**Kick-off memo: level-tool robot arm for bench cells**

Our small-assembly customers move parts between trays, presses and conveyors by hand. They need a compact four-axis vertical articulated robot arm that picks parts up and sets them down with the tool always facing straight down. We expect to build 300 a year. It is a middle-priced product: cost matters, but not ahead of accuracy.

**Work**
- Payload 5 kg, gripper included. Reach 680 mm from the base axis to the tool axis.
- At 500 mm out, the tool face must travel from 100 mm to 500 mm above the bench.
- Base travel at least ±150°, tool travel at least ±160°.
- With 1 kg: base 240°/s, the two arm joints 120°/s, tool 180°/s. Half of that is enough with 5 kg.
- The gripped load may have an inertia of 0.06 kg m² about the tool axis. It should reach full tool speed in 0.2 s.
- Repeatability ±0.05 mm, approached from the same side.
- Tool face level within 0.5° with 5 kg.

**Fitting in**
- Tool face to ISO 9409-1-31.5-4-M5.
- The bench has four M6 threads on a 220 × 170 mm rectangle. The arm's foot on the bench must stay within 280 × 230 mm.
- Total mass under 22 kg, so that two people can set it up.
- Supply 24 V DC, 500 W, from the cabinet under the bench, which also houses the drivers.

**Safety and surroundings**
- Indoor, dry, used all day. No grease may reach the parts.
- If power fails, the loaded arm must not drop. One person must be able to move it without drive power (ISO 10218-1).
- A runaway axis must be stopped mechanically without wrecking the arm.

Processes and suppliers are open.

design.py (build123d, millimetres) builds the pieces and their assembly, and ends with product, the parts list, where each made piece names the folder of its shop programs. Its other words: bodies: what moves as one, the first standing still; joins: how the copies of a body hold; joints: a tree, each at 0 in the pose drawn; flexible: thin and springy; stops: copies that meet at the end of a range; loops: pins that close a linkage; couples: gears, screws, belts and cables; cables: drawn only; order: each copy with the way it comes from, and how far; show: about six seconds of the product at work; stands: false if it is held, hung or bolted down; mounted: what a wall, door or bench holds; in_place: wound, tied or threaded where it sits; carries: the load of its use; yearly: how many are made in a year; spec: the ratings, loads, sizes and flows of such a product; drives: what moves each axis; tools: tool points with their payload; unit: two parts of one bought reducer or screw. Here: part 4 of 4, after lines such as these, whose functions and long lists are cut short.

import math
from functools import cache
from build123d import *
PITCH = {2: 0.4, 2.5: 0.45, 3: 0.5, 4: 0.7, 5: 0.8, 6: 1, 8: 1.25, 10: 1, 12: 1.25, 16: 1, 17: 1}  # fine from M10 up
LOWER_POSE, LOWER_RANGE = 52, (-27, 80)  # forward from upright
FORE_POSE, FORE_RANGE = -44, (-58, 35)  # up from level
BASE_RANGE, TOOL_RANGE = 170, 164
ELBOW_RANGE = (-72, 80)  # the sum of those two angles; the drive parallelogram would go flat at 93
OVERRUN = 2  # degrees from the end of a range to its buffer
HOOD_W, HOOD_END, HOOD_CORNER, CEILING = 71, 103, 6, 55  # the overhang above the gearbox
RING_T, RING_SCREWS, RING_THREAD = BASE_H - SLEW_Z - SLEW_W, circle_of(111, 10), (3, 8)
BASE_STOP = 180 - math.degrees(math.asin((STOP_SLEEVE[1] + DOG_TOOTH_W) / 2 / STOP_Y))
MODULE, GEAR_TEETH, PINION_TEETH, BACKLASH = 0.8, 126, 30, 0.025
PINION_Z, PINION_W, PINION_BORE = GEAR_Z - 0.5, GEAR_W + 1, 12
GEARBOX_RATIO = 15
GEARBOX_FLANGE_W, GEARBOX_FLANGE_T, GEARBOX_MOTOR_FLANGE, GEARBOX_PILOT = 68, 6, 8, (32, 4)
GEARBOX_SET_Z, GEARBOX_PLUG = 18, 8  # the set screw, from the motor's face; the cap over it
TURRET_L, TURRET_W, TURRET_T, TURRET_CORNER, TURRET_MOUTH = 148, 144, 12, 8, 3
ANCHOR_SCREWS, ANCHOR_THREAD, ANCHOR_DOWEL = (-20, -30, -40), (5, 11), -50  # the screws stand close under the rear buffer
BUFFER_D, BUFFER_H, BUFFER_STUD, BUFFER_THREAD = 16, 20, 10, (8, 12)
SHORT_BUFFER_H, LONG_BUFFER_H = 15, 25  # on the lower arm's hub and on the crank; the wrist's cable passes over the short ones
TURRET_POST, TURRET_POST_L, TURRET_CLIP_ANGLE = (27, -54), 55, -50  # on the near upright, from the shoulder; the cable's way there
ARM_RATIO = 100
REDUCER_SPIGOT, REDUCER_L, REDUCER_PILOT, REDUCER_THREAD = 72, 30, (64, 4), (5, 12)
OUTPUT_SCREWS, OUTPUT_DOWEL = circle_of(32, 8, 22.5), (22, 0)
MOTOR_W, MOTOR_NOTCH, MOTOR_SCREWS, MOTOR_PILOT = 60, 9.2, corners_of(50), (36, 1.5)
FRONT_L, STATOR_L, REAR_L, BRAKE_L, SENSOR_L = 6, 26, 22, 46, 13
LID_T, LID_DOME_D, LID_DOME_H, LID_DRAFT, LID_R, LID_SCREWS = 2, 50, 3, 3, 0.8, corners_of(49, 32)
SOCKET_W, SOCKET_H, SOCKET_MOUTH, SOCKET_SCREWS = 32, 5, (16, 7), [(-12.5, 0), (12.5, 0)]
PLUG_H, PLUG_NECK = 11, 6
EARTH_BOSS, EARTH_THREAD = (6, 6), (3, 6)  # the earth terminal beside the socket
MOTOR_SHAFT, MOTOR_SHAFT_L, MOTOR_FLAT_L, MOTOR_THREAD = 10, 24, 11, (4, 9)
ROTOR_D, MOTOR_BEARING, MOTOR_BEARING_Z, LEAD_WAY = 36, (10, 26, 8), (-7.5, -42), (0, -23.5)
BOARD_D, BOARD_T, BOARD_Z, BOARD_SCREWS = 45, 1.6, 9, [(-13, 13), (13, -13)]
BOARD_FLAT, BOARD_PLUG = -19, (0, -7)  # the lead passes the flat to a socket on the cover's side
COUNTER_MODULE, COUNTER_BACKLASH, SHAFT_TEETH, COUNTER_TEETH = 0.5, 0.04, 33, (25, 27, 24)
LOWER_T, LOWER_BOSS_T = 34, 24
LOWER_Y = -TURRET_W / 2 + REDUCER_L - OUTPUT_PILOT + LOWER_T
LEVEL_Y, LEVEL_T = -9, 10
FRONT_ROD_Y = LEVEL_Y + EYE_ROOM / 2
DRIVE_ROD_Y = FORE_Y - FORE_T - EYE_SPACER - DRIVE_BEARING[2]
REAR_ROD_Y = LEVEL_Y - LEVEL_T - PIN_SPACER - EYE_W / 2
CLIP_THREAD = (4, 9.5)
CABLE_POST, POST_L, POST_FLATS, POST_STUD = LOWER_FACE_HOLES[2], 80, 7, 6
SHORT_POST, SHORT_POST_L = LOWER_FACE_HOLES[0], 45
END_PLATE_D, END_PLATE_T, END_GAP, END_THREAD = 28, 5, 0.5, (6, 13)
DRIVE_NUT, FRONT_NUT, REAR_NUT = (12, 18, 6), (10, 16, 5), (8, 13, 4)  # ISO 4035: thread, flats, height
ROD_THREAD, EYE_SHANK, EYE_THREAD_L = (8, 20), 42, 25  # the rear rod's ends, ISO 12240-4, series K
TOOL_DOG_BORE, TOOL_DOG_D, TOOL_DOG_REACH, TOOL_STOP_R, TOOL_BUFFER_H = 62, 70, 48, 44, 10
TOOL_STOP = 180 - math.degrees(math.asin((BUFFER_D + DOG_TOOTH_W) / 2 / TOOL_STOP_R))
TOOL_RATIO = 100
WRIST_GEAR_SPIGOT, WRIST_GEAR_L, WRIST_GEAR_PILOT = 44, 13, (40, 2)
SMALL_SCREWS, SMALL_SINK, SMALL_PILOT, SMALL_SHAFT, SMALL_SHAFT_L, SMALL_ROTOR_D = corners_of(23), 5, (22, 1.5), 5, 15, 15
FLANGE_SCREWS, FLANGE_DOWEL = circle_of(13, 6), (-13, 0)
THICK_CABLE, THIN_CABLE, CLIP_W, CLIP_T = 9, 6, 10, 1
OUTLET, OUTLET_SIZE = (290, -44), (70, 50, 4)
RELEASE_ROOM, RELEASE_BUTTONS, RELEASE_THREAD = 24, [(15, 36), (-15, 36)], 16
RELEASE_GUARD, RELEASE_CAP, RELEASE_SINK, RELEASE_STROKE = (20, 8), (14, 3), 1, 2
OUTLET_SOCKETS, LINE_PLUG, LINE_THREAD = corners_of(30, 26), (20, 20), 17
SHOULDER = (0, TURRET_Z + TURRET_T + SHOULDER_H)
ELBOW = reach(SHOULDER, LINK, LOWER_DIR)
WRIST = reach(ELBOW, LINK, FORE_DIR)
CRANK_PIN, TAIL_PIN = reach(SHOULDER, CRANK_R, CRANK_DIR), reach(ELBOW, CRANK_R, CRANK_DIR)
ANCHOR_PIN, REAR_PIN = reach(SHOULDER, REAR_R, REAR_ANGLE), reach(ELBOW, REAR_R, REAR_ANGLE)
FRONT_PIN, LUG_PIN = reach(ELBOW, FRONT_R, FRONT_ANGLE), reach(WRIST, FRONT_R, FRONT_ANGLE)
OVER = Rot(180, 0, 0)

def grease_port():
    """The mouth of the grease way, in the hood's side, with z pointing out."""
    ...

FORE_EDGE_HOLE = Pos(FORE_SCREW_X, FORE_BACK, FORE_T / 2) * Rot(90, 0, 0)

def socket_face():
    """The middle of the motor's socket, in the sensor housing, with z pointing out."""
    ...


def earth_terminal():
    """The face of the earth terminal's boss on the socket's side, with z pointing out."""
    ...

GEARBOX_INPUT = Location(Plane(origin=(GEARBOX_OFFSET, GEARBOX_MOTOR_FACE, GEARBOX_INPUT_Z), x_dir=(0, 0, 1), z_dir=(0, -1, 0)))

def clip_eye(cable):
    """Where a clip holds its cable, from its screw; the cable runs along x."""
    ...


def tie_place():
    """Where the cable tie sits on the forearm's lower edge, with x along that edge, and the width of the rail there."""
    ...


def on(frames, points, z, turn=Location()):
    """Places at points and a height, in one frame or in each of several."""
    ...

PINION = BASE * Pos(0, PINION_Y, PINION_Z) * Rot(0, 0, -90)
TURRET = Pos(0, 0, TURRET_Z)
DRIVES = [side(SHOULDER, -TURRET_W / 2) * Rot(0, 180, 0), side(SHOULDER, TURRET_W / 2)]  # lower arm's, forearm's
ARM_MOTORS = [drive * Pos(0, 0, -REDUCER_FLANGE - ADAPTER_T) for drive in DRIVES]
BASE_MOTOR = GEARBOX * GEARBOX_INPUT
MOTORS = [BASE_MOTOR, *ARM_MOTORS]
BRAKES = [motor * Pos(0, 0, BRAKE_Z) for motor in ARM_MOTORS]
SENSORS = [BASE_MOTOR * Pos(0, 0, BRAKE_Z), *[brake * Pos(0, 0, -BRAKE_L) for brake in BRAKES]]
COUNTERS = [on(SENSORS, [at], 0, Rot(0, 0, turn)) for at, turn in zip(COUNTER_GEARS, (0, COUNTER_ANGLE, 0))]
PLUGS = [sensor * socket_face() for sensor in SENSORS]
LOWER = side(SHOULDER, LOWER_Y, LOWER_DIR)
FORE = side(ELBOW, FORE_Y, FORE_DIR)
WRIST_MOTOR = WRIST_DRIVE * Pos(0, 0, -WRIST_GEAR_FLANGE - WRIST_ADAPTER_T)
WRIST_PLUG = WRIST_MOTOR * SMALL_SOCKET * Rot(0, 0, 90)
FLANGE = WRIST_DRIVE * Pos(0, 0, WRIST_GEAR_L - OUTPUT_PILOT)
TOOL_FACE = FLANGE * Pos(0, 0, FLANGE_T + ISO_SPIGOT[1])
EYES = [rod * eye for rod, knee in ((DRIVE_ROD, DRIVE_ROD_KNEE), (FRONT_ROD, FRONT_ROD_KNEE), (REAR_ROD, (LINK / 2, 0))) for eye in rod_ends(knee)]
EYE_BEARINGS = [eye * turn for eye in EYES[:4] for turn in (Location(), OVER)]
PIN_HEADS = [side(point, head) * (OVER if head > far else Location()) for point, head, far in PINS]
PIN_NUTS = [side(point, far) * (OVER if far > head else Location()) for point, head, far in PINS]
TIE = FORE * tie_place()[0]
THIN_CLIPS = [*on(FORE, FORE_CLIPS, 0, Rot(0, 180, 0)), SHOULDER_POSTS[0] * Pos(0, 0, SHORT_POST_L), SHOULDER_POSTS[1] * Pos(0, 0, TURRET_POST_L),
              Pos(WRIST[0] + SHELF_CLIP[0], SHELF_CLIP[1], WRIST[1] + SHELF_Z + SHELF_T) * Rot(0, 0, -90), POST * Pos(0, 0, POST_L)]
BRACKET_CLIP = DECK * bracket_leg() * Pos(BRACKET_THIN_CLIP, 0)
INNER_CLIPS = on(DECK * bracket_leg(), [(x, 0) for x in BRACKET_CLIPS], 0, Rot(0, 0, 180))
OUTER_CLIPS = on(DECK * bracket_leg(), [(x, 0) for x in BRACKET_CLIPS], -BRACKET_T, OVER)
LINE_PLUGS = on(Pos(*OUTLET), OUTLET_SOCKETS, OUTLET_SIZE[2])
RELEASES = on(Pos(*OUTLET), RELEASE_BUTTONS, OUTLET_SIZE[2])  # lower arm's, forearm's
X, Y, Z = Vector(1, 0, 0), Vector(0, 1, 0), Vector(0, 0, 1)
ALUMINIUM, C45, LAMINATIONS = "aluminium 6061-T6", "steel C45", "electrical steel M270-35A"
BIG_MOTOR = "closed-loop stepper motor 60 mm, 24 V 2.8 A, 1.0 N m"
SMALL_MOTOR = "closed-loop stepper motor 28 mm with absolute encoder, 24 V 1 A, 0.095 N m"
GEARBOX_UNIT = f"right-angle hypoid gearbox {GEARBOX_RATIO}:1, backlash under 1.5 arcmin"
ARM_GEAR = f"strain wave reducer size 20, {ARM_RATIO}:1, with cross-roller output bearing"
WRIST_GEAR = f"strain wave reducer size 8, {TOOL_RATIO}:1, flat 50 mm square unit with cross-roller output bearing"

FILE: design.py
SLEW_UNIT = "sealed cross-roller bearing 80 x 96 x 8"
ELBOW_UNIT = "sealed angular contact ball bearing 7805, 25 x 37 x 7, matched for back-to-back pairs"
WRIST_UNIT = "sealed angular contact ball bearing 7902, 15 x 28 x 7, matched for back-to-back pairs"
DRIVE_EYE_UNIT = "sealed flanged ball bearing F608, 8 x 22 x 7"
FRONT_EYE_UNIT = "sealed flanged ball bearing F698, 8 x 19 x 6"
ROD_END_UNIT = "rod end M8, quenched and tempered, with sealed double-row ball bearing"
LEFT_END_UNIT = "rod end M8 left-hand, quenched and tempered, with sealed double-row ball bearing"
RELEASE_UNIT = "guarded hold-to-run push button 16 mm with return spring, two changeover contacts, 24 V 2 A"
COUNTER_NAMES = ("Counter gear", "Second counter gear", "Third counter gear")


def made(material, finish, *names):
    return {name: {"folder": name.lower().replace(" ", "_"), "material": material, "finish": finish} for name in names}


def standard(size, *names, finish="zinc steel"):
    return {name: {"bought": size, "finish": finish} for name in names}


def bought(unit, material, finish, grams, *threads):
    return {"bought": unit, "material": material, "finish": finish, "grams": grams, "threads": [t for group in threads for t in group]}


def threads(size, places, depth, male=False):
    """Threads that run down from these places."""
    return [{"male": male, "d": size, "pitch": PITCH[size], "from": place.position, "to": (place * Pos(0, 0, -depth)).position} for place in places]


def n(name, *numbers):
    """Copies by their numbers: n("Buffer", 2), or n("Buffer", 1, 2) for the first to the second."""
    return [f"{name}-{k}" for k in range(numbers[0], numbers[-1] + 1)]


def nth(name, k, count):
    """The k-th set of so many copies."""
    return n(name, (k - 1) * count + 1, k * count)


def first(*names):
    return [f"{name}-1" for name in names]


def motor_case(k):
    """The fixed parts of the k-th 60 mm motor: 1 base, 2 lower arm, 3 forearm."""
    parts = [f"{name}-{k}" for name in ("Motor front bracket", "Motor stator", "Motor winding", "Motor rear bracket", "Sensor housing")]
    brake = [f"Brake {name}-{k - 1}" for name in ("housing", "magnet", "coil", "spring", "armature")]
    return parts + nth("Motor bearing", k, 2) + brake * (k > 1)


def counter_gears(k):
    return [f"{name}-{k}" for name in COUNTER_NAMES]


def counter_magnets(k):
    return nth("Counter magnet", k, len(COUNTER_NAMES))


def motor_rotor(k):
    return [f"Shaft magnet-{k}", f"Angle magnet-{k}", *(["Base rotor-1"] if k == 1 else [f"Arm rotor-{k - 1}", f"Brake disc-{k - 1}"])]


def drive_case(k):
    """What stands still on the turret of the k-th arm drive."""
    parts = [f"{name}-{k}" for name in ("Upright", "Motor adapter", "Circular spline", "Output bearing", "Shaft seal", "O-ring")]
    parts += [f"{name}-{k + 1}" for name in ("Encoder board", "Encoder cover", "Motor plug", "Earth screw")]
    parts += [c for name, count in (("Motor screw", 4), ("Board screw", 2), ("Cover screw", 4), ("Plug screw", 2)) for c in nth(name, k + 1, count)]
    return parts + motor_case(k + 1) + nth("Reducer screw", k, 12)


def drive_output(k):
    return [f"Flexspline-{k}", f"Bore plug-{k}", f"Output dowel-{k}", *nth("Output screw", k, 8)]


def drive_rotor(k):
    return [f"Wave generator-{k}", f"Wave generator screw-{k}", *motor_rotor(k + 1)]


def eye_rings(k, which):
    """The inner or outer rings in the k-th eye of the bent rods."""
    return nth(f"{'Drive' if k < 3 else 'Front'} eye bearing {which} ring", 2 - k % 2, 2)


def pivot(k):
    rings = eye_rings(k, "inner") if k < 5 else first("Left-hand rod end ring" if k == 5 else "Rod end ring")
    return [f"Rod pin-{k}", f"Pin washer-{k}", f"Pin nut-{k}", *rings]


def rod(name, k):
    """The k-th bent rod."""
    return [f"{name} rod-1", *n(f"{name} eye", 1, 2), *n(f"{name} lock nut", 1, 2), *eye_rings(2 * k - 1, "outer"), *eye_rings(2 * k, "outer")]


def bearing(name, k):
    return [f"{name} bearing outer ring-{k}", f"{name} bearing inner ring-{k}"]


def hinge(name, on_body, moves, at, axis, **more):
    return {"name": name, "type": "hinge", "on": on_body, "moves": moves, "at": at, "axis": axis, **more}


def counter_hinges(k, body):
    shaft = heading(MOTORS[k - 1], 0, 0, 1)
    return [hinge(gear.lower(), body, gear.lower(), places[k - 1].position, shaft) for gear, places in zip(counter_gears(k), COUNTERS)]


def counter_couples(k, rotor, sense):
    """sense is 1 where the rotor's hinge points the way its shaft does."""
    gears, shaft = counter_gears(k), (rotor, f"Shaft magnet-{k}", sense * SHAFT_TEETH)
    drivers = (shaft, (gears[0].lower(), gears[0], COUNTER_TEETH[0]), shaft)
    return [{"follows": gear.lower(), "drive": joint, "ratio": -driving / teeth, "between": [gear, driver]}
            for gear, teeth, (joint, driver, driving) in zip(gears, COUNTER_TEETH, drivers)]


def at_y(point, y):
    return [point[0], y, point[1]]


def spot(frame, x, y, z):
    return (frame * Pos(x, y, z)).position


def heading(frame, x, y, z):
    return spot(frame, x, y, z) - frame.position


def put(copies, way=None, travel=60):
    step = {"put": [copies] if isinstance(copies, str) else copies}
    return {**step, "from": way, "travel": travel} if way else step


def group(name, *steps):
    return {"group": name, "steps": list(steps)}


def motor_group(k):
    back = heading(MOTORS[k - 1], 0, 0, -1)
    return group(f"motor {k}", put(motor_case(k) + motor_rotor(k) + counter_gears(k) + counter_magnets(k)), put(f"Encoder board-{k}", back),
                 put(nth("Board screw", k, 2), back), put(f"Encoder cover-{k}", back), put(nth("Cover screw", k, 4), back),
                 put(f"Earth screw-{k}", heading(SENSORS[k - 1] * earth_terminal(), 0, 0, 1), 20))


def drive_groups(k, *link):
    """An upright with its reducer, motor and link, built on the bench."""
    inward = heading(DRIVES[k - 1], 0, 0, 1)
    return [motor_group(k + 1),
            group(f"reducer {k}", put([f"{name}-{k}" for name in ("Circular spline", "Output bearing", "Flexspline", "Wave generator")]),
                  put(f"O-ring-{k}", -inward), put(f"Output dowel-{k}", inward)),
            group(f"adapter {k}", put(f"Motor adapter-{k}"), put(f"Shaft seal-{k}", -inward)),
            group(f"drive {k}", put(f"Upright-{k}"), put(f"@reducer {k}", -inward), put(f"@adapter {k}", -inward),
                  put(nth("Reducer screw", k, 12), -inward), put(f"@motor {k + 1}", -inward), put(nth("Motor screw", k + 1, 4), -inward, 140),
                  put(f"Wave generator screw-{k}", inward), put(f"Bore plug-{k}", inward), *link, put(nth("Output screw", k, 8), inward))]


def eye_group(name, k):
    """An eye with a bearing pressed in from each side, and its lock nut."""
    copy = 2 - k % 2
    bearings = [put(bearing(f"{name} eye", 2 * copy - 1 + j), heading(EYE_BEARINGS[2 * k - 2 + j], 0, 0, 1)) for j in (0, 1)]
    return group(f"eye {k}", put(f"{name} eye-{copy}"), *bearings, put(f"{name} lock nut-{copy}", heading(EYES[k - 1], 1, 0, 0)))


def rod_end_group(k, *names):
    return group(f"eye {k}", put(first(*names[:2])), put(first(names[2]), heading(EYES[k - 1], 1, 0, 0)))


def rod_group(name, k):
    return group(name.lower(), put(f"{name}-1"), *[put(f"@eye {e}", heading(EYES[e - 1], -1, 0, 0)) for e in (2 * k - 1, 2 * k)])


def pinned(*numbers):
    parts = (("Rod pin", PIN_HEADS), ("Pin washer", PIN_NUTS), ("Pin nut", PIN_NUTS))
    return [put(f"{name}-{k}", heading(places[k - 1], 0, 0, 1)) for k in numbers for name, places in parts]


def cable(d, *points, finish="black rubber"):
    """A cable through (body, point) or (body, point, direction); without a direction it follows its neighbours."""
    spots = [Vector(p[1]) for p in points]
    ways = [p[2] if len(p) > 2 else (spots[k + 1] - spots[k]).normalized() + (spots[k] - spots[k - 1]).normalized() for k, p in enumerate(points)]
    return {"d": d, "finish": finish, "through": [[p[0], at, way.normalized()] for p, at, way in zip(points, spots, ways)]}


def free(body, *points):
    return [(body, point) for point in points]


def from_plug(body, plug, length=PLUG_H + PLUG_NECK):
    return body, spot(plug, 0, 0, length), heading(plug, 0, 0, 1)


def into_table(k):
    return "frame", spot(LINE_PLUGS[k - 1], 0, 0, LINE_PLUG[1]), -Z


def clipped(body, place, d, way):
    return body, spot(place, *clip_eye(d)), heading(place, way, 0, 0)


def inner_leads(k):
    """Inside the k-th 60 mm motor, to its socket: the phases, the encoder's lead and the brake's."""
    body, motor, sensor = "frame" if k == 1 else "turret", MOTORS[k - 1], SENSORS[k - 1]
    back, out, over = heading(motor, 0, 0, -1), heading(motor, 0, -1, 0), -BOARD_Z - BOARD_T - 1.5
    slack = [(3, -15, over), (7.5, -17, over - 1.5), (4.5, -20.5, over - 1), (1, -22, -9.5)]

    def to_socket(x):
        return (body, spot(sensor, x, LEAD_WAY[1], -1), back), (body, spot(sensor, x, -MOTOR_W / 2 - 1, -SENSOR_L / 2), out)

    leads = [cable(1.5, (body, spot(motor, -0.9, LEAD_WAY[1], -FRONT_L - STATOR_L - 3), back), *to_socket(-0.9), finish="red plastic"),
             cable(1, (body, spot(sensor, 0, BOARD_PLUG[1] - 3, over), out), *free(body, *[spot(sensor, *point) for point in slack]),
                   (body, spot(sensor, 0, -MOTOR_W / 2 - 1, -8), out), finish="grey plastic")]
    if k > 1:
        leads.append(cable(1.2, (body, spot(BRAKES[k - 2], 0.9, -21.7, -22), back), *to_socket(0.9), finish="yellow plastic"))
    return leads


def release_lead(k):
    """Under the bulkhead, from the k-th release button to the brake poles of that arm motor's socket."""
    switch, socket = (spot(place, 0, 0, -OUTLET_SIZE[2]) for place in (RELEASES[k - 1], LINE_PLUGS[4 - k]))
    return cable(3, ("frame", switch, -Z), *free("frame", (switch + socket) / 2 - Z * RELEASE_ROOM), ("frame", socket, Z), finish="yellow plastic")


WRIST_MOTOR_CASE = first("Wrist motor front bracket", "Wrist stator", "Wrist winding", "Wrist motor rear bracket", "Wrist encoder plate",
                         "Wrist encoder cap", "Wrist encoder board") + n("Wrist motor bearing", 1, 2)
HERE = Location()
OFF_LEG = heading(INNER_CLIPS[0], 0, 0, 1)
LANE_Y = spot(THIN_CLIPS[3], *clip_eye(THIN_CABLE)).Y
TO_HOME = {"lower arm": -LOWER_POSE}

product = {
    "name": "Four-axis parallel-link robot arm, 680 mm, 5 kg",
    "yearly": 300,
    "pieces": {
        **made(ALUMINIUM, "aluminium", "Mounting plate", "Gear cover", "Turret plate", "Upright", "Motor adapter", "Rod anchor", "Lower arm",
               "Crank", "Forearm", "Elbow plate", "Pivot block", "Plate hub", "Elbow cap", "Wrist bracket",
               "Wrist cap", "Wrist adapter", "Tool flange", "Tool bar"),
        **made("aluminium A356", "#2e2d35 paint", "Base housing"),
        **made(C45, "blackened steel", "Table", "Bearing ring", "Stop bar"),
        **made("alloy steel 42CrMo4", "steel", "Ring gear", "Pinion"),
        **made("alloy steel 42CrMo4", "nickel", "Elbow shaft", "Wrist shaft", "Rod pin", "Drive eye", "Front eye"),
        **made("alloy steel 42CrMo4", "blackened steel", "Stop dog", "Tool dog"),
        **made("mild steel S235", "nickel", "Drive rod", "Front rod"),
        **made("stainless steel 303", "stainless steel", "Rear rod", "Pin spacer", "Eye spacer", "End plate", "Elbow inner spacer",
               "Elbow outer spacer", "Wrist inner spacer", "Wrist outer spacer"),
        **made("aluminium 5052-H32", "aluminium", "Cable bracket"),
        **made("FR4", "green plastic", "Encoder board"),
        **made("PBT-GF30", "black plastic", "Encoder cover"),
        # The two arm motors are the type with a brake; the parts that all three motors share stand under one name
        "Motor front bracket": bought(BIG_MOTOR, "aluminium", "aluminium", 40),
        "Motor stator": bought(BIG_MOTOR, LAMINATIONS, "black paint", 330),
        "Motor winding": bought(BIG_MOTOR, "copper", "copper", 90),
        "Motor rear bracket": bought(BIG_MOTOR, "aluminium", "grey paint", 100),
        "Motor bearing": bought(BIG_MOTOR, "steel", "steel", 19),
        "Base rotor": bought(BIG_MOTOR, "steel", "steel", 220, threads(3, [Pos(0, 0, MOTOR_SHAFT_L)], 9)),
        "Arm rotor": bought(BIG_MOTOR, "steel", "steel", 245, threads(3, [Pos(0, 0, MOTOR_SHAFT_L)], 9)),
        "Brake housing": bought(BIG_MOTOR, "aluminium", "grey paint", 150),
        "Brake magnet": bought(BIG_MOTOR, "steel", "zinc steel", 150),
        "Brake coil": bought(BIG_MOTOR, "copper", "copper", 55),
        "Brake spring": bought(BIG_MOTOR, "spring steel", "steel", 5),
        "Brake armature": bought(BIG_MOTOR, "steel", "zinc steel", 38),
        "Brake disc": bought(BIG_MOTOR, "steel", "blackened steel", 15),
        "Sensor housing": bought(BIG_MOTOR, "PBT-GF30", "black plastic", 35, threads(2, on(HERE, BOARD_SCREWS, -BOARD_Z, OVER), 6),
                                 threads(3, on(HERE, LID_SCREWS, -SENSOR_L, OVER), 9),
                                 threads(2.5, on(socket_face(), SOCKET_SCREWS, 0), 7), threads(EARTH_THREAD[0], [earth_terminal()], EARTH_THREAD[1])),
        "Shaft magnet": bought(BIG_MOTOR, "acetal (POM)", "white plastic", 1),
        **{name: bought(BIG_MOTOR, "acetal (POM)", "white plastic", 1) for name in COUNTER_NAMES},
        "Angle magnet": bought(BIG_MOTOR, "NdFeB", "nickel", 0.3),
        "Counter magnet": bought(BIG_MOTOR, "NdFeB", "nickel", 0.03),
        "Wrist motor front bracket": bought(SMALL_MOTOR, "aluminium", "aluminium", 12, threads(2.5, on(HERE, SMALL_SCREWS, 0), 4.5)),
        "Wrist stator": bought(SMALL_MOTOR, LAMINATIONS, "black paint", 67),
        "Wrist winding": bought(SMALL_MOTOR, "copper", "copper", 7),
        "Wrist motor rear bracket": bought(SMALL_MOTOR, "aluminium", "aluminium", 14),
        "Wrist motor bearing": bought(SMALL_MOTOR, "steel", "steel", 2.5),
        "Wrist rotor": bought(SMALL_MOTOR, "steel", "steel", 31, threads(2.5, [Pos(0, 0, SMALL_SHAFT_L)], 7.5)),
        "Wrist encoder plate": bought(SMALL_MOTOR, "aluminium", "aluminium", 4),
        "Wrist encoder cap": bought(SMALL_MOTOR, "PBT-GF30", "black plastic", 13),
        "Wrist encoder board": bought(SMALL_MOTOR, "FR4", "green plastic", 2),
        "Gearbox case": bought(GEARBOX_UNIT, "aluminium", "aluminium", 380, threads(4, on(GEARBOX_INPUT, MOTOR_SCREWS, 0, OVER), GEARBOX_MOTOR_FLANGE)),
        "Gearbox bearing": bought(GEARBOX_UNIT, "steel", "steel", 11),
        "Gearbox output": bought(GEARBOX_UNIT, "steel", "steel", 120, threads(5, [Pos(0, 0, PINION_Z - CEILING + PINION_W - END_GAP)], 11)),
        "Gearbox input": bought(GEARBOX_UNIT, "steel", "steel", 28, threads(4, [Pos(10, 0, GEARBOX_SET_Z) * Rot(0, 90, 0)], 5.5)),
        "Circular spline": bought(ARM_GEAR, "steel", "steel", 340),
        "Output bearing": bought(ARM_GEAR, "steel", "steel", 290),
        "Flexspline": bought(ARM_GEAR, "steel", "steel", 270, threads(6, on(HERE, OUTPUT_SCREWS, REDUCER_L), 11)),
        "Wave generator": bought(ARM_GEAR, "steel", "steel", 80),
        "Wrist circular spline": bought(WRIST_GEAR, "steel", "steel", 135),
        "Wrist flexspline": bought(WRIST_GEAR, "steel", "steel", 65, threads(3, on(HERE, FLANGE_SCREWS, WRIST_GEAR_L), 7)),
        "Wrist wave generator": bought(WRIST_GEAR, "steel", "steel", 12),
        # A bearing's balls or rollers, cage and seals are one with its rings
        "Table bearing outer ring": bought(SLEW_UNIT, "steel", "steel", 52),
        "Table bearing inner ring": bought(SLEW_UNIT, "steel", "steel", 58),
        "Elbow bearing outer ring": bought(ELBOW_UNIT, "steel", "steel", 13),
        "Elbow bearing inner ring": bought(ELBOW_UNIT, "steel", "steel", 9),
        "Wrist bearing outer ring": bought(WRIST_UNIT, "steel", "steel", 10),
        "Wrist bearing inner ring": bought(WRIST_UNIT, "steel", "steel", 6),
        "Drive eye bearing outer ring": bought(DRIVE_EYE_UNIT, "steel", "steel", 9),
        "Drive eye bearing inner ring": bought(DRIVE_EYE_UNIT, "steel", "steel", 4),
        "Front eye bearing outer ring": bought(FRONT_EYE_UNIT, "steel", "steel", 6),
        "Front eye bearing inner ring": bought(FRONT_EYE_UNIT, "steel", "steel", 2.5),
        **{name: bought(unit, "alloy steel 42CrMo4", "chrome", 26, threads(8, [Pos(EYE_SHANK, 0) * Rot(0, 90, 0)], EYE_THREAD_L, male=True))
           for name, unit in (("Rod end", ROD_END_UNIT), ("Left-hand rod end", LEFT_END_UNIT))},
        "Rod end ring": bought(ROD_END_UNIT, "steel", "steel", 9),
        "Left-hand rod end ring": bought(LEFT_END_UNIT, "steel", "steel", 9),
        "Left-hand lock nut": bought("thin nut M8 left-hand, to ISO 4035", "steel", "zinc steel", 3, threads(8, [Pos(0, 0, REAR_NUT[2])], REAR_NUT[2])),
        "Table seal": bought("radial shaft seal 70 x 78 x 5", "rubber NBR", "black rubber", 6),
        "Shaft seal": bought("radial shaft seal 10 x 20 x 5", "rubber NBR", "black rubber", 2),
        "Wrist seal": bought("radial shaft seal 5 x 10 x 2", "rubber NBR", "black rubber", 0.3),
        **standard("ORING 61x1.5", "O-ring", finish="black rubber"),
        **standard("ORING 24x1", "Wrist O-ring", finish="black rubber"),
        "Bore plug": bought("sealing cap 14 x 4", "rubber NBR", "black rubber", 1),
        "Gearbox plug": bought("sealing cap 8 x 4", "rubber NBR", "black rubber", 0.2),
        **{name: bought(f"urethane-coated stop bolt {BUFFER_D} x {height}, M8", "steel", "dark grey plastic", grams,
                        threads(BUFFER_THREAD[0], [HERE], BUFFER_STUD, male=True))
           for name, height, grams in (("Buffer", BUFFER_H, 23), ("Short buffer", SHORT_BUFFER_H, 18), ("Long buffer", LONG_BUFFER_H, 28),
                                       ("Tool buffer", TOOL_BUFFER_H, 13))},
        "Tolerance ring": bought("tolerance ring 112 x 114 x 6, as an overload clutch for 65 N m +-20%", "stainless spring steel 301", "stainless steel", 7),
        "Tool tolerance ring": bought("tolerance ring 60 x 62 x 6, as an overload clutch for 7 N m +-20%", "stainless spring steel 301", "stainless steel", 4),
        "Stop sleeve": bought("urethane collar 9 x 15 x 6, 90 Shore A", "TPU", "light grey plastic", 1),
        **{name: bought(f"hexagon standoff M4 x {length}, male and female", "steel", "nickel", grams, threads(4, [HERE], POST_STUD, male=True),
                        threads(4, [Pos(0, 0, length)], CLIP_THREAD[1]))
           for name, length, grams in (("Cable post", POST_L, 26), ("Short cable post", SHORT_POST_L, 15), ("Turret cable post", TURRET_POST_L, 18))},
        "Cable tie": {**bought("cable tie 3.6 x 100", "PA6", "black plastic", 0.5), "flexible": True},
        "Small clip": bought("P-clip for 6 mm cable", "PA6", "white plastic", 1),
        "Large clip": bought("P-clip for 9 mm cable", "PA6", "black plastic", 1),
        "Motor plug": bought("keyed motor, brake and encoder plug, 5 A", "PBT-GF30", "black plastic", 18),
        "Wrist plug": bought("keyed motor and encoder plug, 2 A", "PBT-GF30", "black plastic", 4),
        "Table socket": bought("bulkhead with four keyed M17 sockets, 12 poles, 5 A, and two M16 ports", "stainless steel 304", "stainless steel", 130,
                               threads(LINE_THREAD, on(HERE, OUTLET_SOCKETS, OUTLET_SIZE[2]), OUTLET_SIZE[2]),
                               threads(RELEASE_THREAD, on(HERE, RELEASE_BUTTONS, OUTLET_SIZE[2]), OUTLET_SIZE[2])),
        "Brake release switch": bought(RELEASE_UNIT, "stainless steel 304", "stainless steel", 16, threads(RELEASE_THREAD, [HERE], OUTLET_SIZE[2], male=True)),
        "Brake release button": bought(RELEASE_UNIT, "PBT-GF30", "black plastic", 1),
        "Line plug": bought("keyed M17 hybrid plug, 12 poles, 5 A", "PBT-GF30", "black plastic", 20, threads(LINE_THREAD, [HERE], OUTLET_SIZE[2], male=True)),
        "Key": bought("parallel key DIN 6885 B 4 x 4 x 8", "steel", "steel", 1),
        "Pinion washer": bought("hardened washer 5.3 x 15 x 2, 45 HRC", "steel", "blackened steel", 2.4),
        **standard("ISO7089 M5", "Gearbox washer"),
        **standard("ISO7089 M8", "Pin washer"),
        **standard("ISO4762 M2.5x6", "Wrist motor screw"),
        **standard("ISO4762 M2.5x8", "Wrist wave generator screw"),
        **standard("ISO4762 M3x8", "Flange screw"),
        **standard("ISO4762 M3x10", "Wave generator screw"),
        **standard("ISO4762 M4x6", "Edge screw"),
        **standard("ISO4762 M4x10", "Clip screw"),
        **standard("ISO4762 M4x12", "Motor screw", "Hub screw", "Bracket screw", "Elbow cap screw", "Stop bar screw"),
        **standard("ISO4762 M4x16", "Elbow shaft screw", "Block screw", "Clip bolt"),
        **standard("ISO4762 M4x20", "Gear screw"),
        **standard("ISO4762 M4x25", "Wrist gear screw"),
        **standard("ISO4762 M5x10", "Pinion screw"),
        **standard("ISO4762 M5x12", "Turret screw"),
        **standard("ISO4762 M5x16", "Gearbox screw"),
        **standard("ISO4762 M5x35", "Reducer screw", finish="blackened steel"),
        **standard("ISO4762 M5x40", "Anchor screw", finish="blackened steel"),
        **standard("ISO4762 M6x8", "Grease plug"),
        **standard("ISO4762 M6x20", "Upright screw", "Output screw"),
        **standard("ISO4762 M8x22", "Foot bolt"),
        **standard("ISO10642 M3x10", "Wrist cap screw", "Ring screw"),
        **standard("ISO10642 M3x12", "Gear cover screw"),
        **standard("ISO10642 M5x14", "Tool screw"),
        **standard("ISO10642 M6x16", "End screw"),
        **standard("ISO7045 M2x6", "Board screw"),
        **standard("ISO7045 M2.5x16", "Plug screw"),
        **standard("ISO7045 M3x5", "Earth screw"),
        **standard("ISO7045 M3x8", "Cover screw"),
        **standard("ISO4026 M4x4", "Set screw"),
        **standard("ISO10511 M4", "Clip nut"),
        **standard("ISO7040 M8", "Pin nut"),
        **standard("ISO4035 M8", "Lock nut"),
        **standard("ISO4035 M10x1", "Front lock nut"),
        **standard("ISO4035 M12x1.25", "Drive lock nut"),
        **standard("ISO2338 3x8", "Flange dowel", finish="steel"),
        **standard("ISO2338 4x10", "Gear dowel", "Anchor dowel", "Block dowel", finish="steel"),
        **standard("ISO2338 5x12", "Foot dowel", "Turret dowel", "Upright dowel", "Output dowel", "Tool dowel", finish="steel"),
    },
    "bodies": {
        "frame": first("Mounting plate", "Base housing"),
        "turret": [*first("Table", "Ring gear", "Table bearing inner ring", "Gear dowel", "Turret plate", "Turret dowel", "Rod anchor", "Anchor dowel",
                          "Cable bracket", "Pin spacer", "Stop dog", "Tolerance ring", "Turret cable post"), *n("Gear screw", 1, 6), *n("Turret screw", 1, 6),
                   *drive_case(1), *drive_case(2), *n("Upright screw", 1, 4), *n("Upright dowel", 1, 4), *n("Anchor screw", 1, len(ANCHOR_SCREWS)), *n("Buffer", 1, 3),
                   *n("Bracket screw", 1, 2), *n("Large clip", 1, 4), *n("Clip bolt", 1, 3), *n("Clip nut", 1, 3), "Small clip-4", "Clip screw-4",
                   "Small clip-7", *pivot(5)],
        "pinion": first("Pinion", "Gearbox output", "Key", "Pinion washer", "Pinion screw"),
        "base rotor": [*motor_rotor(1), *first("Gearbox input", "Set screw")],
        "lower arm rotor": drive_rotor(1),
        "forearm rotor": drive_rotor(2),
        **{gear.lower(): [gear, magnet] for k in (1, 2, 3) for gear, magnet in zip(counter_gears(k), counter_magnets(k))},
        **{f"brake release {k}": [f"Brake release button-{k}"] for k in (1, 2)},
        "lower arm": [*first("Lower arm", "Elbow cap", "Elbow outer spacer", "Cable post", "Short cable post"), *drive_output(1),
                      *n("Elbow bearing outer ring", 3, 4), *n("Elbow cap screw", 1, 4), "Small clip-3", "Clip screw-3", "Small clip-6", "Clip screw-6",
                      *n("Short buffer", 1, 2)],
        "crank": ["Crank-1", "Long buffer-1", "Eye spacer-1", *drive_output(2), *pivot(1)],
        "forearm": [*first("Forearm", "Elbow shaft", "Wrist shaft", "Cable tie", "Edge screw"), *n("Elbow shaft screw", 1, 8),
                    *n("Elbow bearing inner ring", 1, 4), *n("Elbow inner spacer", 1, 2), *n("Wrist bearing inner ring", 1, 2),
                    *n("Wrist inner spacer", 1, 2), *n("End plate", 1, 2), *n("End screw", 1, 2), *n("Small clip", 1, 2), *n("Clip screw", 1, 2),
                    "Eye spacer-2", *pivot(2)],

        "elbow plate": [*first("Elbow plate", "Plate hub", "Pivot block", "Block dowel"), *n("Elbow bearing outer ring", 1, 2),
                        *n("Hub screw", 1, 4), *n("Block screw", 1, 2), "Pin spacer-2", *n("Eye spacer", 3, 4), *pivot(3), *pivot(6)],
        "drive rod": rod("Drive", 1),
        "front rod": rod("Front", 2),
        "rear rod": first("Rear rod", "Rod end", "Lock nut", "Left-hand rod end", "Left-hand lock nut"),
        "wrist": [*first("Wrist bracket", "Wrist cap", "Wrist outer spacer", "Wrist adapter", "Wrist circular spline", "Wrist plug", "Wrist seal",
                         "Wrist O-ring"), *WRIST_MOTOR_CASE, *n("Wrist bearing outer ring", 1, 2), *n("Wrist cap screw", 1, 4),
                  *n("Wrist gear screw", 1, 4), *n("Wrist motor screw", 1, 4), "Small clip-5", "Clip screw-5", "Tool buffer-1", *n("Eye spacer", 5, 6), *pivot(4)],
        "tool rotor": first("Wrist rotor", "Wrist wave generator", "Wrist wave generator screw"),
        "tool": [*first("Tool flange", "Tool dog", "Tool tolerance ring", "Wrist flexspline", "Flange dowel", "Tool bar", "Tool dowel"), *n("Flange screw", 1, 6), *n("Tool screw", 1, 4)],
    },
    "joins": [["Wrist plug-1", "Wrist encoder cap-1", "press"],  # it is pushed in and held by a latch
              ["Table seal-1", "Gear cover-1", "press"], ["Gearbox plug-1", "Gearbox case-1", "press"],
              ["Wrist seal-1", "Wrist adapter-1", "press"], ["Stop sleeve-1", "Stop bar-1", "press"], ["Cable tie-1", "Forearm-1", "tie"],
              ["Tolerance ring-1", "Table-1", "press"], ["Tolerance ring-1", "Stop dog-1", "press"],
              ["Tool tolerance ring-1", "Tool flange-1", "press"], ["Tool tolerance ring-1", "Tool dog-1", "press"],
              *[[outer, f"{name} eye-{2 - k % 2}", "press"] for k, name in enumerate(("Drive", "Drive", "Front", "Front"), 1)
                for outer in eye_rings(k, "outer")],
              # The dowels are m6 in H7, a drive fit; each is also shut in at both ends
              ["Turret dowel-1", "Table-1", "press"], ["Tool dowel-1", "Tool flange-1", "press"],
              ["Gear dowel-1", "Ring gear-1", "press"], ["Anchor dowel-1", "Upright-1", "press"],
              ["Block dowel-1", "Elbow plate-1", "press"], ["Flange dowel-1", "Tool flange-1", "press"],
              *[[pin, "Mounting plate-1", "press"] for pin in n("Foot dowel", 1, 2)],
              *[[pin, "Turret plate-1", "press"] for pin in n("Upright dowel", 1, 4)],
              *[[f"Output dowel-{k}", f"Flexspline-{k}", "press"] for k in (1, 2)],
              *[[f"Shaft seal-{k}", f"Motor adapter-{k}", "press"] for k in (1, 2)],
              *[[f"Bore plug-{k}", f"Flexspline-{k}", "press"] for k in (1, 2)]],
    "joints": [
        hinge("base", "frame", "turret", TURRET.position, Z, range=[-BASE_RANGE, BASE_RANGE]),
        hinge("lower arm", "turret", "lower arm", at_y(SHOULDER, -TURRET_W / 2), -Y, range=[a - LOWER_POSE for a in LOWER_RANGE],
              after={"forearm": 30}),  # the two arms' ranges are tied by the elbow's
        hinge("forearm", "turret", "crank", at_y(SHOULDER, TURRET_W / 2), Y, range=[a - FORE_POSE for a in FORE_RANGE], after=TO_HOME),
        # The controller keeps the elbow in this range; the crank's buffer meets one on the lower arm just past either end
        hinge("elbow", "lower arm", "forearm", at_y(ELBOW, LOWER_Y - LOWER_T / 2), Y, range=[a - LOWER_POSE - FORE_POSE for a in ELBOW_RANGE]),
        hinge("elbow plate", "forearm", "elbow plate", at_y(ELBOW, LEVEL_Y), Y),
        hinge("wrist pivot", "forearm", "wrist", at_y(WRIST, LEVEL_Y), Y),
        hinge("tool", "wrist", "tool", FLANGE.position, Z, range=[-TOOL_RANGE, TOOL_RANGE]),
        hinge("drive rod", "crank", "drive rod", at_y(CRANK_PIN, DRIVE_ROD_Y), Y),
        hinge("rear rod", "turret", "rear rod", at_y(ANCHOR_PIN, REAR_ROD_Y), Y),
        hinge("front rod", "elbow plate", "front rod", at_y(FRONT_PIN, FRONT_ROD_Y), Y),
        hinge("pinion", "frame", "pinion", PINION.position, Z),
        hinge("base rotor", "frame", "base rotor", BASE_MOTOR.position, Y),
        hinge("lower arm rotor", "turret", "lower arm rotor", ARM_MOTORS[0].position, -Y),
        hinge("forearm rotor", "turret", "forearm rotor", ARM_MOTORS[1].position, Y),
        hinge("tool rotor", "wrist", "tool rotor", WRIST_MOTOR.position, Z),
        *counter_hinges(1, "frame"), *counter_hinges(2, "turret"), *counter_hinges(3, "turret"),
        *[{"name": f"brake release {k}", "type": "slide", "on": "frame", "moves": f"brake release {k}", "at": place.position, "axis": -Z,
           "range": [0, RELEASE_STROKE]} for k, place in enumerate(RELEASES, 1)],
    ],
    # Buffers stand just past the controller's limits
    "stops": [*[{"joint": "base", "at": way * BASE_STOP, "between": first("Stop dog", "Stop sleeve")} for way in (-1, 1)],
              *[{"joint": "tool", "at": way * TOOL_STOP, "between": first("Tool dog", "Tool buffer")} for way in (-1, 1)],
              {"joint": "lower arm", "at": LOWER_RANGE[0] - OVERRUN - LOWER_POSE, "between": ["Lower arm-1", "Buffer-2"]},
              {"joint": "lower arm", "at": LOWER_RANGE[1] + OVERRUN - LOWER_POSE, "between": ["Lower arm-1", "Buffer-1"]},
              *[{"joint": "forearm", "at": end + way * OVERRUN - FORE_POSE, "between": ["Crank-1", "Buffer-3"]} for end, way in zip(FORE_RANGE, (-1, 1))],
              {"joint": "elbow", "at": ELBOW_RANGE[0] - OVERRUN / 2 - LOWER_POSE - FORE_POSE, "between": ["Long buffer-1", "Short buffer-2"]},
              {"joint": "elbow", "at": ELBOW_RANGE[1] + OVERRUN - LOWER_POSE - FORE_POSE, "between": ["Long buffer-1", "Short buffer-1"]}],
    "loops": [{"between": ["drive rod", "forearm"], "at": at_y(TAIL_PIN, DRIVE_ROD_Y), "axis": Y},
              {"between": ["rear rod", "elbow plate"], "at": at_y(REAR_PIN, REAR_ROD_Y), "axis": Y},
              {"between": ["front rod", "wrist"], "at": at_y(LUG_PIN, FRONT_ROD_Y), "axis": Y}],
    "couples": [
        {"follows": "pinion", "drive": "base", "ratio": -GEAR_TEETH / PINION_TEETH, "between": first("Pinion", "Ring gear")},
        {"follows": "base rotor", "drive": "pinion", "ratio": GEARBOX_RATIO, "between": first("Gearbox input", "Gearbox output"), "unit": True},
        {"follows": "lower arm rotor", "drive": "lower arm", "ratio": -ARM_RATIO, "between": ["Wave generator-1", "Flexspline-1"], "unit": True},
        {"follows": "forearm rotor", "drive": "forearm", "ratio": -ARM_RATIO, "between": ["Wave generator-2", "Flexspline-2"], "unit": True},
        {"follows": "tool rotor", "drive": "tool", "ratio": -TOOL_RATIO, "between": first("Wrist wave generator", "Wrist flexspline"), "unit": True},
        *counter_couples(1, "base rotor", -1), *counter_couples(2, "lower arm rotor", -1), *counter_couples(3, "forearm rotor", -1),
    ],
    # Peak: the motor's holding torque times the ratio, at 70%; the wrist's is its reducer's own limit. Rated: the strain-wave units'
    # own ratings; for the base, 63:1, what its motor still gives at 120 degrees/s (0.38 N m at 1260 rpm). A stepper's torque falls
    # with speed: the speeds hold with 1 kg, and with 5 kg at full reach the arm keeps to half of them. There the base has 3.3 kg m2
    # to turn, 28 times its rotor's inertia, and a ramp of 150 degrees/s2 takes 10 N m with seals and cables; with 1 kg the same ramp
    # takes 5 of the 8 N m left at full speed. The lower arm holds 28 N m and the forearm 18, and each brake holds 0.5 N m at its motor.
    # Only with the drive parallelogram crossed over, which the elbow's range and buffers prevent, would the lower arm need 54 N m.
    "drives": [{"joint": "base", "by": ["Motor stator-1", "Base rotor-1"], "rated": 16, "peak": 44, "speed": 240},
               {"joint": "lower arm", "by": ["Motor stator-2", "Arm rotor-1"], "rated": 40, "peak": 70, "speed": 120, "brake": True},
               {"joint": "forearm", "by": ["Motor stator-3", "Arm rotor-2"], "rated": 40, "peak": 70, "speed": 120, "brake": True},
               {"joint": "tool", "by": ["Wrist stator-1", "Wrist rotor-1"], "rated": 2.4, "peak": 4.8, "speed": 180}],
    "tools": [{"on": "Tool flange-1", "at": TOOL_FACE.position, "payload_kg": 5}],
    # Electrics. Supply, four drivers, controller and safety relay stand in a cabinet under the table.
    #   24 V power rail: 500 W supply, 21 A, through two contactors in series and a 6.3 A fuse each to the drivers' power stages.
    #     A shunt regulator behind the contactors takes the energy of braking.
    #   24 V brake rail: the same supply, fused at 1 A, through a second pole of both contactors to the drivers' brake outputs.
    #   24 V control rail: the same supply, fused at 2 A, always on; it feeds only the drivers' logic and the safety relay.
    #   24 V release rail: the same supply ahead of the contactors, backed through a diode by a 1.2 Ah battery, fused at 1 A; it feeds
    #     only the two release buttons in the bulkhead. At rest a button joins its brake coil to the driver's output. Held, it switches
    #     both of the coil's leads over to this rail, so that one person can move that axis without drive power, or without mains.
    #   5 V encoder rail: from each driver, 0.1 A; each encoder board makes its own 3.3 V, and has a TVS array on its RS-485 pair.
    #   Base motor, 2.8 A a phase, and its encoder (RS-485): driver 1, by the first cable.
    #   Lower arm motor, 2.8 A, its brake, 24 V 0.25 A, and its encoder: driver 2 and release button 1, by the second cable.
    #   Forearm motor, brake and encoder, the same: driver 3 and release button 2, by the third cable.
    #   Wrist motor, 1 A, and its encoder: driver 4, by the fourth cable.
    #   Thick cables: 4 x 0.75 mm2 phases, 2 x 0.25 brake, 2 screened pairs, earth. Thin cable: 4 x 0.25, 2 pairs, for flexing at 4 diameters.
    #   The cell's stop button and door switch open the safety relay in two channels, for a stop of category 1 (IEC 60204-1).
    #     Its instant contacts open the drivers' stop inputs, and all four motors brake under power: the base within 0.8 s.
    #     Its contacts with a safe delay of 1 s then drop both contactors, whatever the drivers do: the motors and the brake coils
    #     lose their supply, and the brakes close. The door's guard lock opens only then.
    #   With the contactors dropped, or the mains gone, their break contacts close the three large motors' phases through 4.7 ohms each.
    #     That damps the turret, and lets a released arm sink at about 10 degrees/s. Base and tool have no brake and turn by hand.
    "cables": [
        cable(THICK_CABLE, from_plug("frame", PLUGS[0]), *free("frame", (140, 140, 46), (225, 72, 60), (290, 2, 70)), into_table(1)),
        # The two arm motors' cables are clipped to the bracket; the loop behind it is the slack for the base's whole range
        cable(THICK_CABLE, from_plug("turret", PLUGS[1]), *free("turret", (14, -190, 106), (70, -140, 98), (152, -70, 114)),
              *[clipped("turret", place, THICK_CABLE, 1) for place in OUTER_CLIPS],
              *free("turret", (132, -70, 222), (116, -114, 198), (131, -112, 120), (141, -112, 44), (86, -115, 17), (59, -100, 47), (88, -69, 77)),
              *free("frame", (157, -41, 95), (214, -36, 122), (282, -48, 84)), into_table(4)),
        cable(THICK_CABLE, from_plug("turret", PLUGS[2]),
              *free("turret", (3, 173, 102), (10, 80, 127), (12, 0, 126), (11, -57, 129), (44, -96, 123), (113, -70, 112)),
              *[clipped("turret", place, THICK_CABLE, -1) for place in INNER_CLIPS],
              *free("turret", (107, -70, 221), (98, -116, 195), (118, -111, 118), (130, -116, 45), (83, -128, 20), (46, -117, 57), (76, -94, 95)),
              *free("frame", (150, -66, 74), (207, -54, 66), (254, -56, 60)), into_table(3)),
        # The wrist's cable runs behind both links. A post holds it where it crosses the forearm's plane, on the lower arm's middle
        # line, which neither forearm nor tail nor crank sweeps; the bow before it is the elbow's slack.
        # It crosses the shoulder at the axis, in the lane between the short buffers and the crank: 125 lie between two clips that are
        # 98 to 122 apart, and bend to 25 at the least. From its clip on the bracket it hangs beside the thick cables, with their slack
        cable(THIN_CABLE, from_plug("wrist", WRIST_PLUG, 14), ("wrist", (WRIST[0] - 34, 0, WRIST[1] + 4), -Z), clipped("wrist", THIN_CLIPS[4], THIN_CABLE, -1),
              *free("forearm", spot(FORE, 296, 14, -24), spot(FORE, 255, 31, -12)),
              ("forearm", spot(TIE, 0, -tie_place()[1] / 2, -THIN_CABLE / 2), heading(TIE, -1, 0, 0)),
              clipped("forearm", THIN_CLIPS[1], THIN_CABLE, 1), ("forearm", spot(FORE, 90, 7, -5)), clipped("forearm", THIN_CLIPS[0], THIN_CABLE, 1),
              *free("lower arm", spot(LOWER, 272, 4, -98), spot(LOWER, 208, -6, -100)), clipped("lower arm", THIN_CLIPS[5], THIN_CABLE, -1),
              clipped("lower arm", THIN_CLIPS[2], THIN_CABLE, 1), *free("lower arm", (-32, LANE_Y, 217)), *free("turret", (-1, LANE_Y, 198), (8, LANE_Y, 162)),
              clipped("turret", THIN_CLIPS[3], THIN_CABLE, 1), *free("turret", (48, 8, 123), (76, -7, 128)), ("turret", (102, -16, 129), X),
              *free("turret", (128, -18, 144)), clipped("turret", BRACKET_CLIP, THIN_CABLE, 1),
              *free("turret", (123, -32, 218), (128, -72, 233), (120, -123, 203), (134, -121, 120), (148, -119, 40), (86, -125, 12), (49, -101, 46), (82, -64, 83)),
              *free("frame", (155, -31, 96), (212, -26, 114), (262, -30, 80)), into_table(2)),
        *[release_lead(k) for k in (1, 2)],
        *[lead for k in (1, 2, 3) for lead in inner_leads(k)],
    ],
    "order": [
        motor_group(1),
        group("gear motor", put([*first("Gearbox case", "Gearbox output", "Gearbox input"), *n("Gearbox bearing", 1, 2)]), put("Key-1", -Y),
              put("Pinion-1", Z), put("Pinion washer-1", Z), put("Pinion screw-1", Z), put("@motor 1", Y), put(n("Motor screw", 1, 4), Y, 100),
              put("Set screw-1", X), put("Gearbox plug-1", X)),
        group("gear cover", put("Gear cover-1"), put("Table seal-1", Z)),
        group("ring gear", put("Ring gear-1"), put("Gear dowel-1", Z)),
        group("table", put("Table-1"), put("Turret dowel-1", Z), put("Tolerance ring-1", Z), put("Stop dog-1", Z)),
        group("stop bar", put("Stop bar-1"), put("Stop sleeve-1", Z)),
        group("base", put("Base housing-1"), put(bearing("Table", 1), Z), put("Bearing ring-1", Z), put(n("Ring screw", 1, len(RING_SCREWS)), Z),
              put("@table", Z), put("@ring gear", -Z, 90), put(n("Gear screw", 1, 6), Z), put("@gear cover", -Z, 90),
              put(n("Gear cover screw", 1, 4), -Z, 80), put("@gear motor", -Z, 100), put(n("Gearbox washer", 1, 4), -Z, 80),
              put(n("Gearbox screw", 1, 4), -Z, 80), put("Grease plug-1", heading(grease_port(), 0, 0, 1)), put("@stop bar", Z),
              put(n("Stop bar screw", 1, 2), Z)),
        group("turret plate", put("Turret plate-1"), put(n("Upright dowel", 1, 4), Z)),
        group("lower arm", put("Lower arm-1"), put(first("Cable post", "Short cable post"), Y), put(["Small clip-3", "Small clip-6"], Y),
              put(["Clip screw-3", "Clip screw-6"], Y), put(n("Short buffer", 1, 2), Y)),
        *drive_groups(1, put("Buffer-1", Y), put("Turret cable post-1", Y), put("Small clip-4", Y), put("Clip screw-4", Y), put("@lower arm", Y, 80)),
        *drive_groups(2, put("Buffer-3", -Y), put("Crank-1", -Y), put("Long buffer-1", -Y)),
        group("anchor", put("Rod anchor-1"), put("Buffer-2", Y)),
        group("cable bracket", put("Cable bracket-1"), put("Small clip-7", OFF_LEG), put("Clip bolt-3", OFF_LEG), put("Clip nut-3", -OFF_LEG),
              put(n("Large clip", 1, 2), OFF_LEG), put(n("Clip bolt", 1, 2), OFF_LEG),
              put(n("Large clip", 3, 4), -OFF_LEG), put(n("Clip nut", 1, 2), -OFF_LEG)),
        group("wrist adapter", put("Wrist adapter-1"), put("Wrist seal-1", Z)),
        group("wrist motor", put([*WRIST_MOTOR_CASE, "Wrist rotor-1"]), put("@wrist adapter", -Z), put(n("Wrist motor screw", 1, 4), -Z)),
        group("wrist shaft", put("Wrist shaft-1"), put(bearing("Wrist", 2), Y), put(["Wrist inner spacer-1", "Wrist outer spacer-1"], Y), put(bearing("Wrist", 1), Y)),
        group("tool flange", put("Tool flange-1"), put("Flange dowel-1", Z), put("Tool dowel-1", -Z), put("Tool tolerance ring-1", Z),
              put("Tool dog-1", Z)),
        group("wrist", put("Wrist bracket-1"), put("@wrist shaft", Y), put("Wrist cap-1", Y), put(n("Wrist cap screw", 1, 4), Y),
              put("Wrist inner spacer-2", Y), put(first("Wrist circular spline", "Wrist flexspline", "Wrist wave generator"), Z, 100),
              put("Wrist O-ring-1", Z, 100), put("@wrist motor", Z, 100), put(n("Wrist gear screw", 1, 4), Z, 100), put("Wrist wave generator screw-1", -Z),
              put("Tool buffer-1", -Z), put("@tool flange", -Z), put(n("Flange screw", 1, 6), -Z), put("Small clip-5", Z), put("Clip screw-5", Z)),
        group("plate hub", put("Plate hub-1"), put(bearing("Elbow", 1), -Y), put(bearing("Elbow", 2), -Y)),
        group("elbow plate", put("Elbow plate-1"), put("@plate hub", Y), put(n("Hub screw", 1, 4), Y), put("Block dowel-1", Y),
              put("Pivot block-1", Y), put(n("Block screw", 1, 2), -Y)),
        group("forearm", put("Forearm-1"), put("Elbow shaft-1", -Y), put(n("Elbow shaft screw", 1, 8), Y), put(n("Small clip", 1, 2), Y),
              put(n("Clip screw", 1, 2), Y), put("Edge screw-1", heading(FORE * FORE_EDGE_HOLE, 0, 0, 1)), put("@wrist", -Y, 80),
              put("End plate-2", Y), put("End screw-2", Y), put("@elbow plate", -Y, 90), put("Elbow inner spacer-1", -Y)),
        eye_group("Drive", 1), eye_group("Drive", 2), eye_group("Front", 3), eye_group("Front", 4),
        rod_end_group(5, "Left-hand rod end", "Left-hand rod end ring", "Left-hand lock nut"), rod_end_group(6, "Rod end", "Rod end ring", "Lock nut"),
        rod_group("Drive rod", 1), rod_group("Front rod", 2), rod_group("Rear rod", 3),
        put("Mounting plate-1"), put(n("Foot dowel", 1, 2), Z), put("@base", Z), put(n("Foot bolt", 1, 4), Z, 120),
        put("@turret plate", Z), put(n("Turret screw", 1, 6), Z),
        put("@drive 1", Z, 120), put("@drive 2", Z, 300), put(n("Upright screw", 1, 4), Z, 140),
        put("Anchor dowel-1", X, 20), put("@anchor", X, 80), put(n("Anchor screw", 1, len(ANCHOR_SCREWS)), X, 100),
        put("@cable bracket", X, 120), put(n("Bracket screw", 1, 2), Z, 40),
        # The elbow shaft goes through the bare lower arm; it then guides the bearings and spacers toward the arm's lip
        put("@forearm", Y, 120), put(bearing("Elbow", 3), -Y), put(["Elbow inner spacer-2", "Elbow outer spacer-1"], -Y), put(bearing("Elbow", 4), -Y),
        put("End plate-1", -Y), put("End screw-1", -Y), put("Elbow cap-1", -Y), put(n("Elbow cap screw", 1, 4), -Y),
        put("@drive rod", Z, 260), put(n("Eye spacer", 1, 2), -Z, 30), *pinned(1, 2),
        put("@rear rod", Z, 260), put(n("Pin spacer", 1, 2), X, 40), *pinned(5, 6),
        put("@front rod", Z, 260), put(n("Eye spacer", 3, 4), Z, 50), put(n("Eye spacer", 5, 6), Z - X, 50), *pinned(3, 4),
        {"put": ["Cable tie-1"], "in_place": "tied"},
        put("Tool bar-1", -Z), put(n("Tool screw", 1, 4), -Z),
        put("Motor plug-1", X), put(n("Plug screw", 1, 2), X), put(n("Motor plug", 2, 3), -Z), put(n("Plug screw", 3, 6), -Z),
        put("Wrist plug-1", X, 10), put("Table socket-1", Z),
        *[put([f"Brake release switch-{k}", f"Brake release button-{k}"], Z) for k in (1, 2)], put(n("Line plug", 1, 4), Z),
    ],
    "show": [{"move": dict(zip(("base", "lower arm", "forearm", "tool"), pose)), "seconds": 1.1}
             for pose in ((0, -40, 24, 0), (55, -45, 50, 160), (55, 16, 14, 160), (55, -35, 30, 160), (0, -20, 18, 0), (0, 0, 0, 0))],
    "carries": [{"on": ["Tool flange-1"], "newtons": 50}],
    "stands": False,
    "mounted": ["Mounting plate-1", "Table socket-1"],
    "spec": {"grams": 19000, "volts": 24, "watts": 500, "mates": [["Tool flange-1", "PCD 31.5"]]},
}
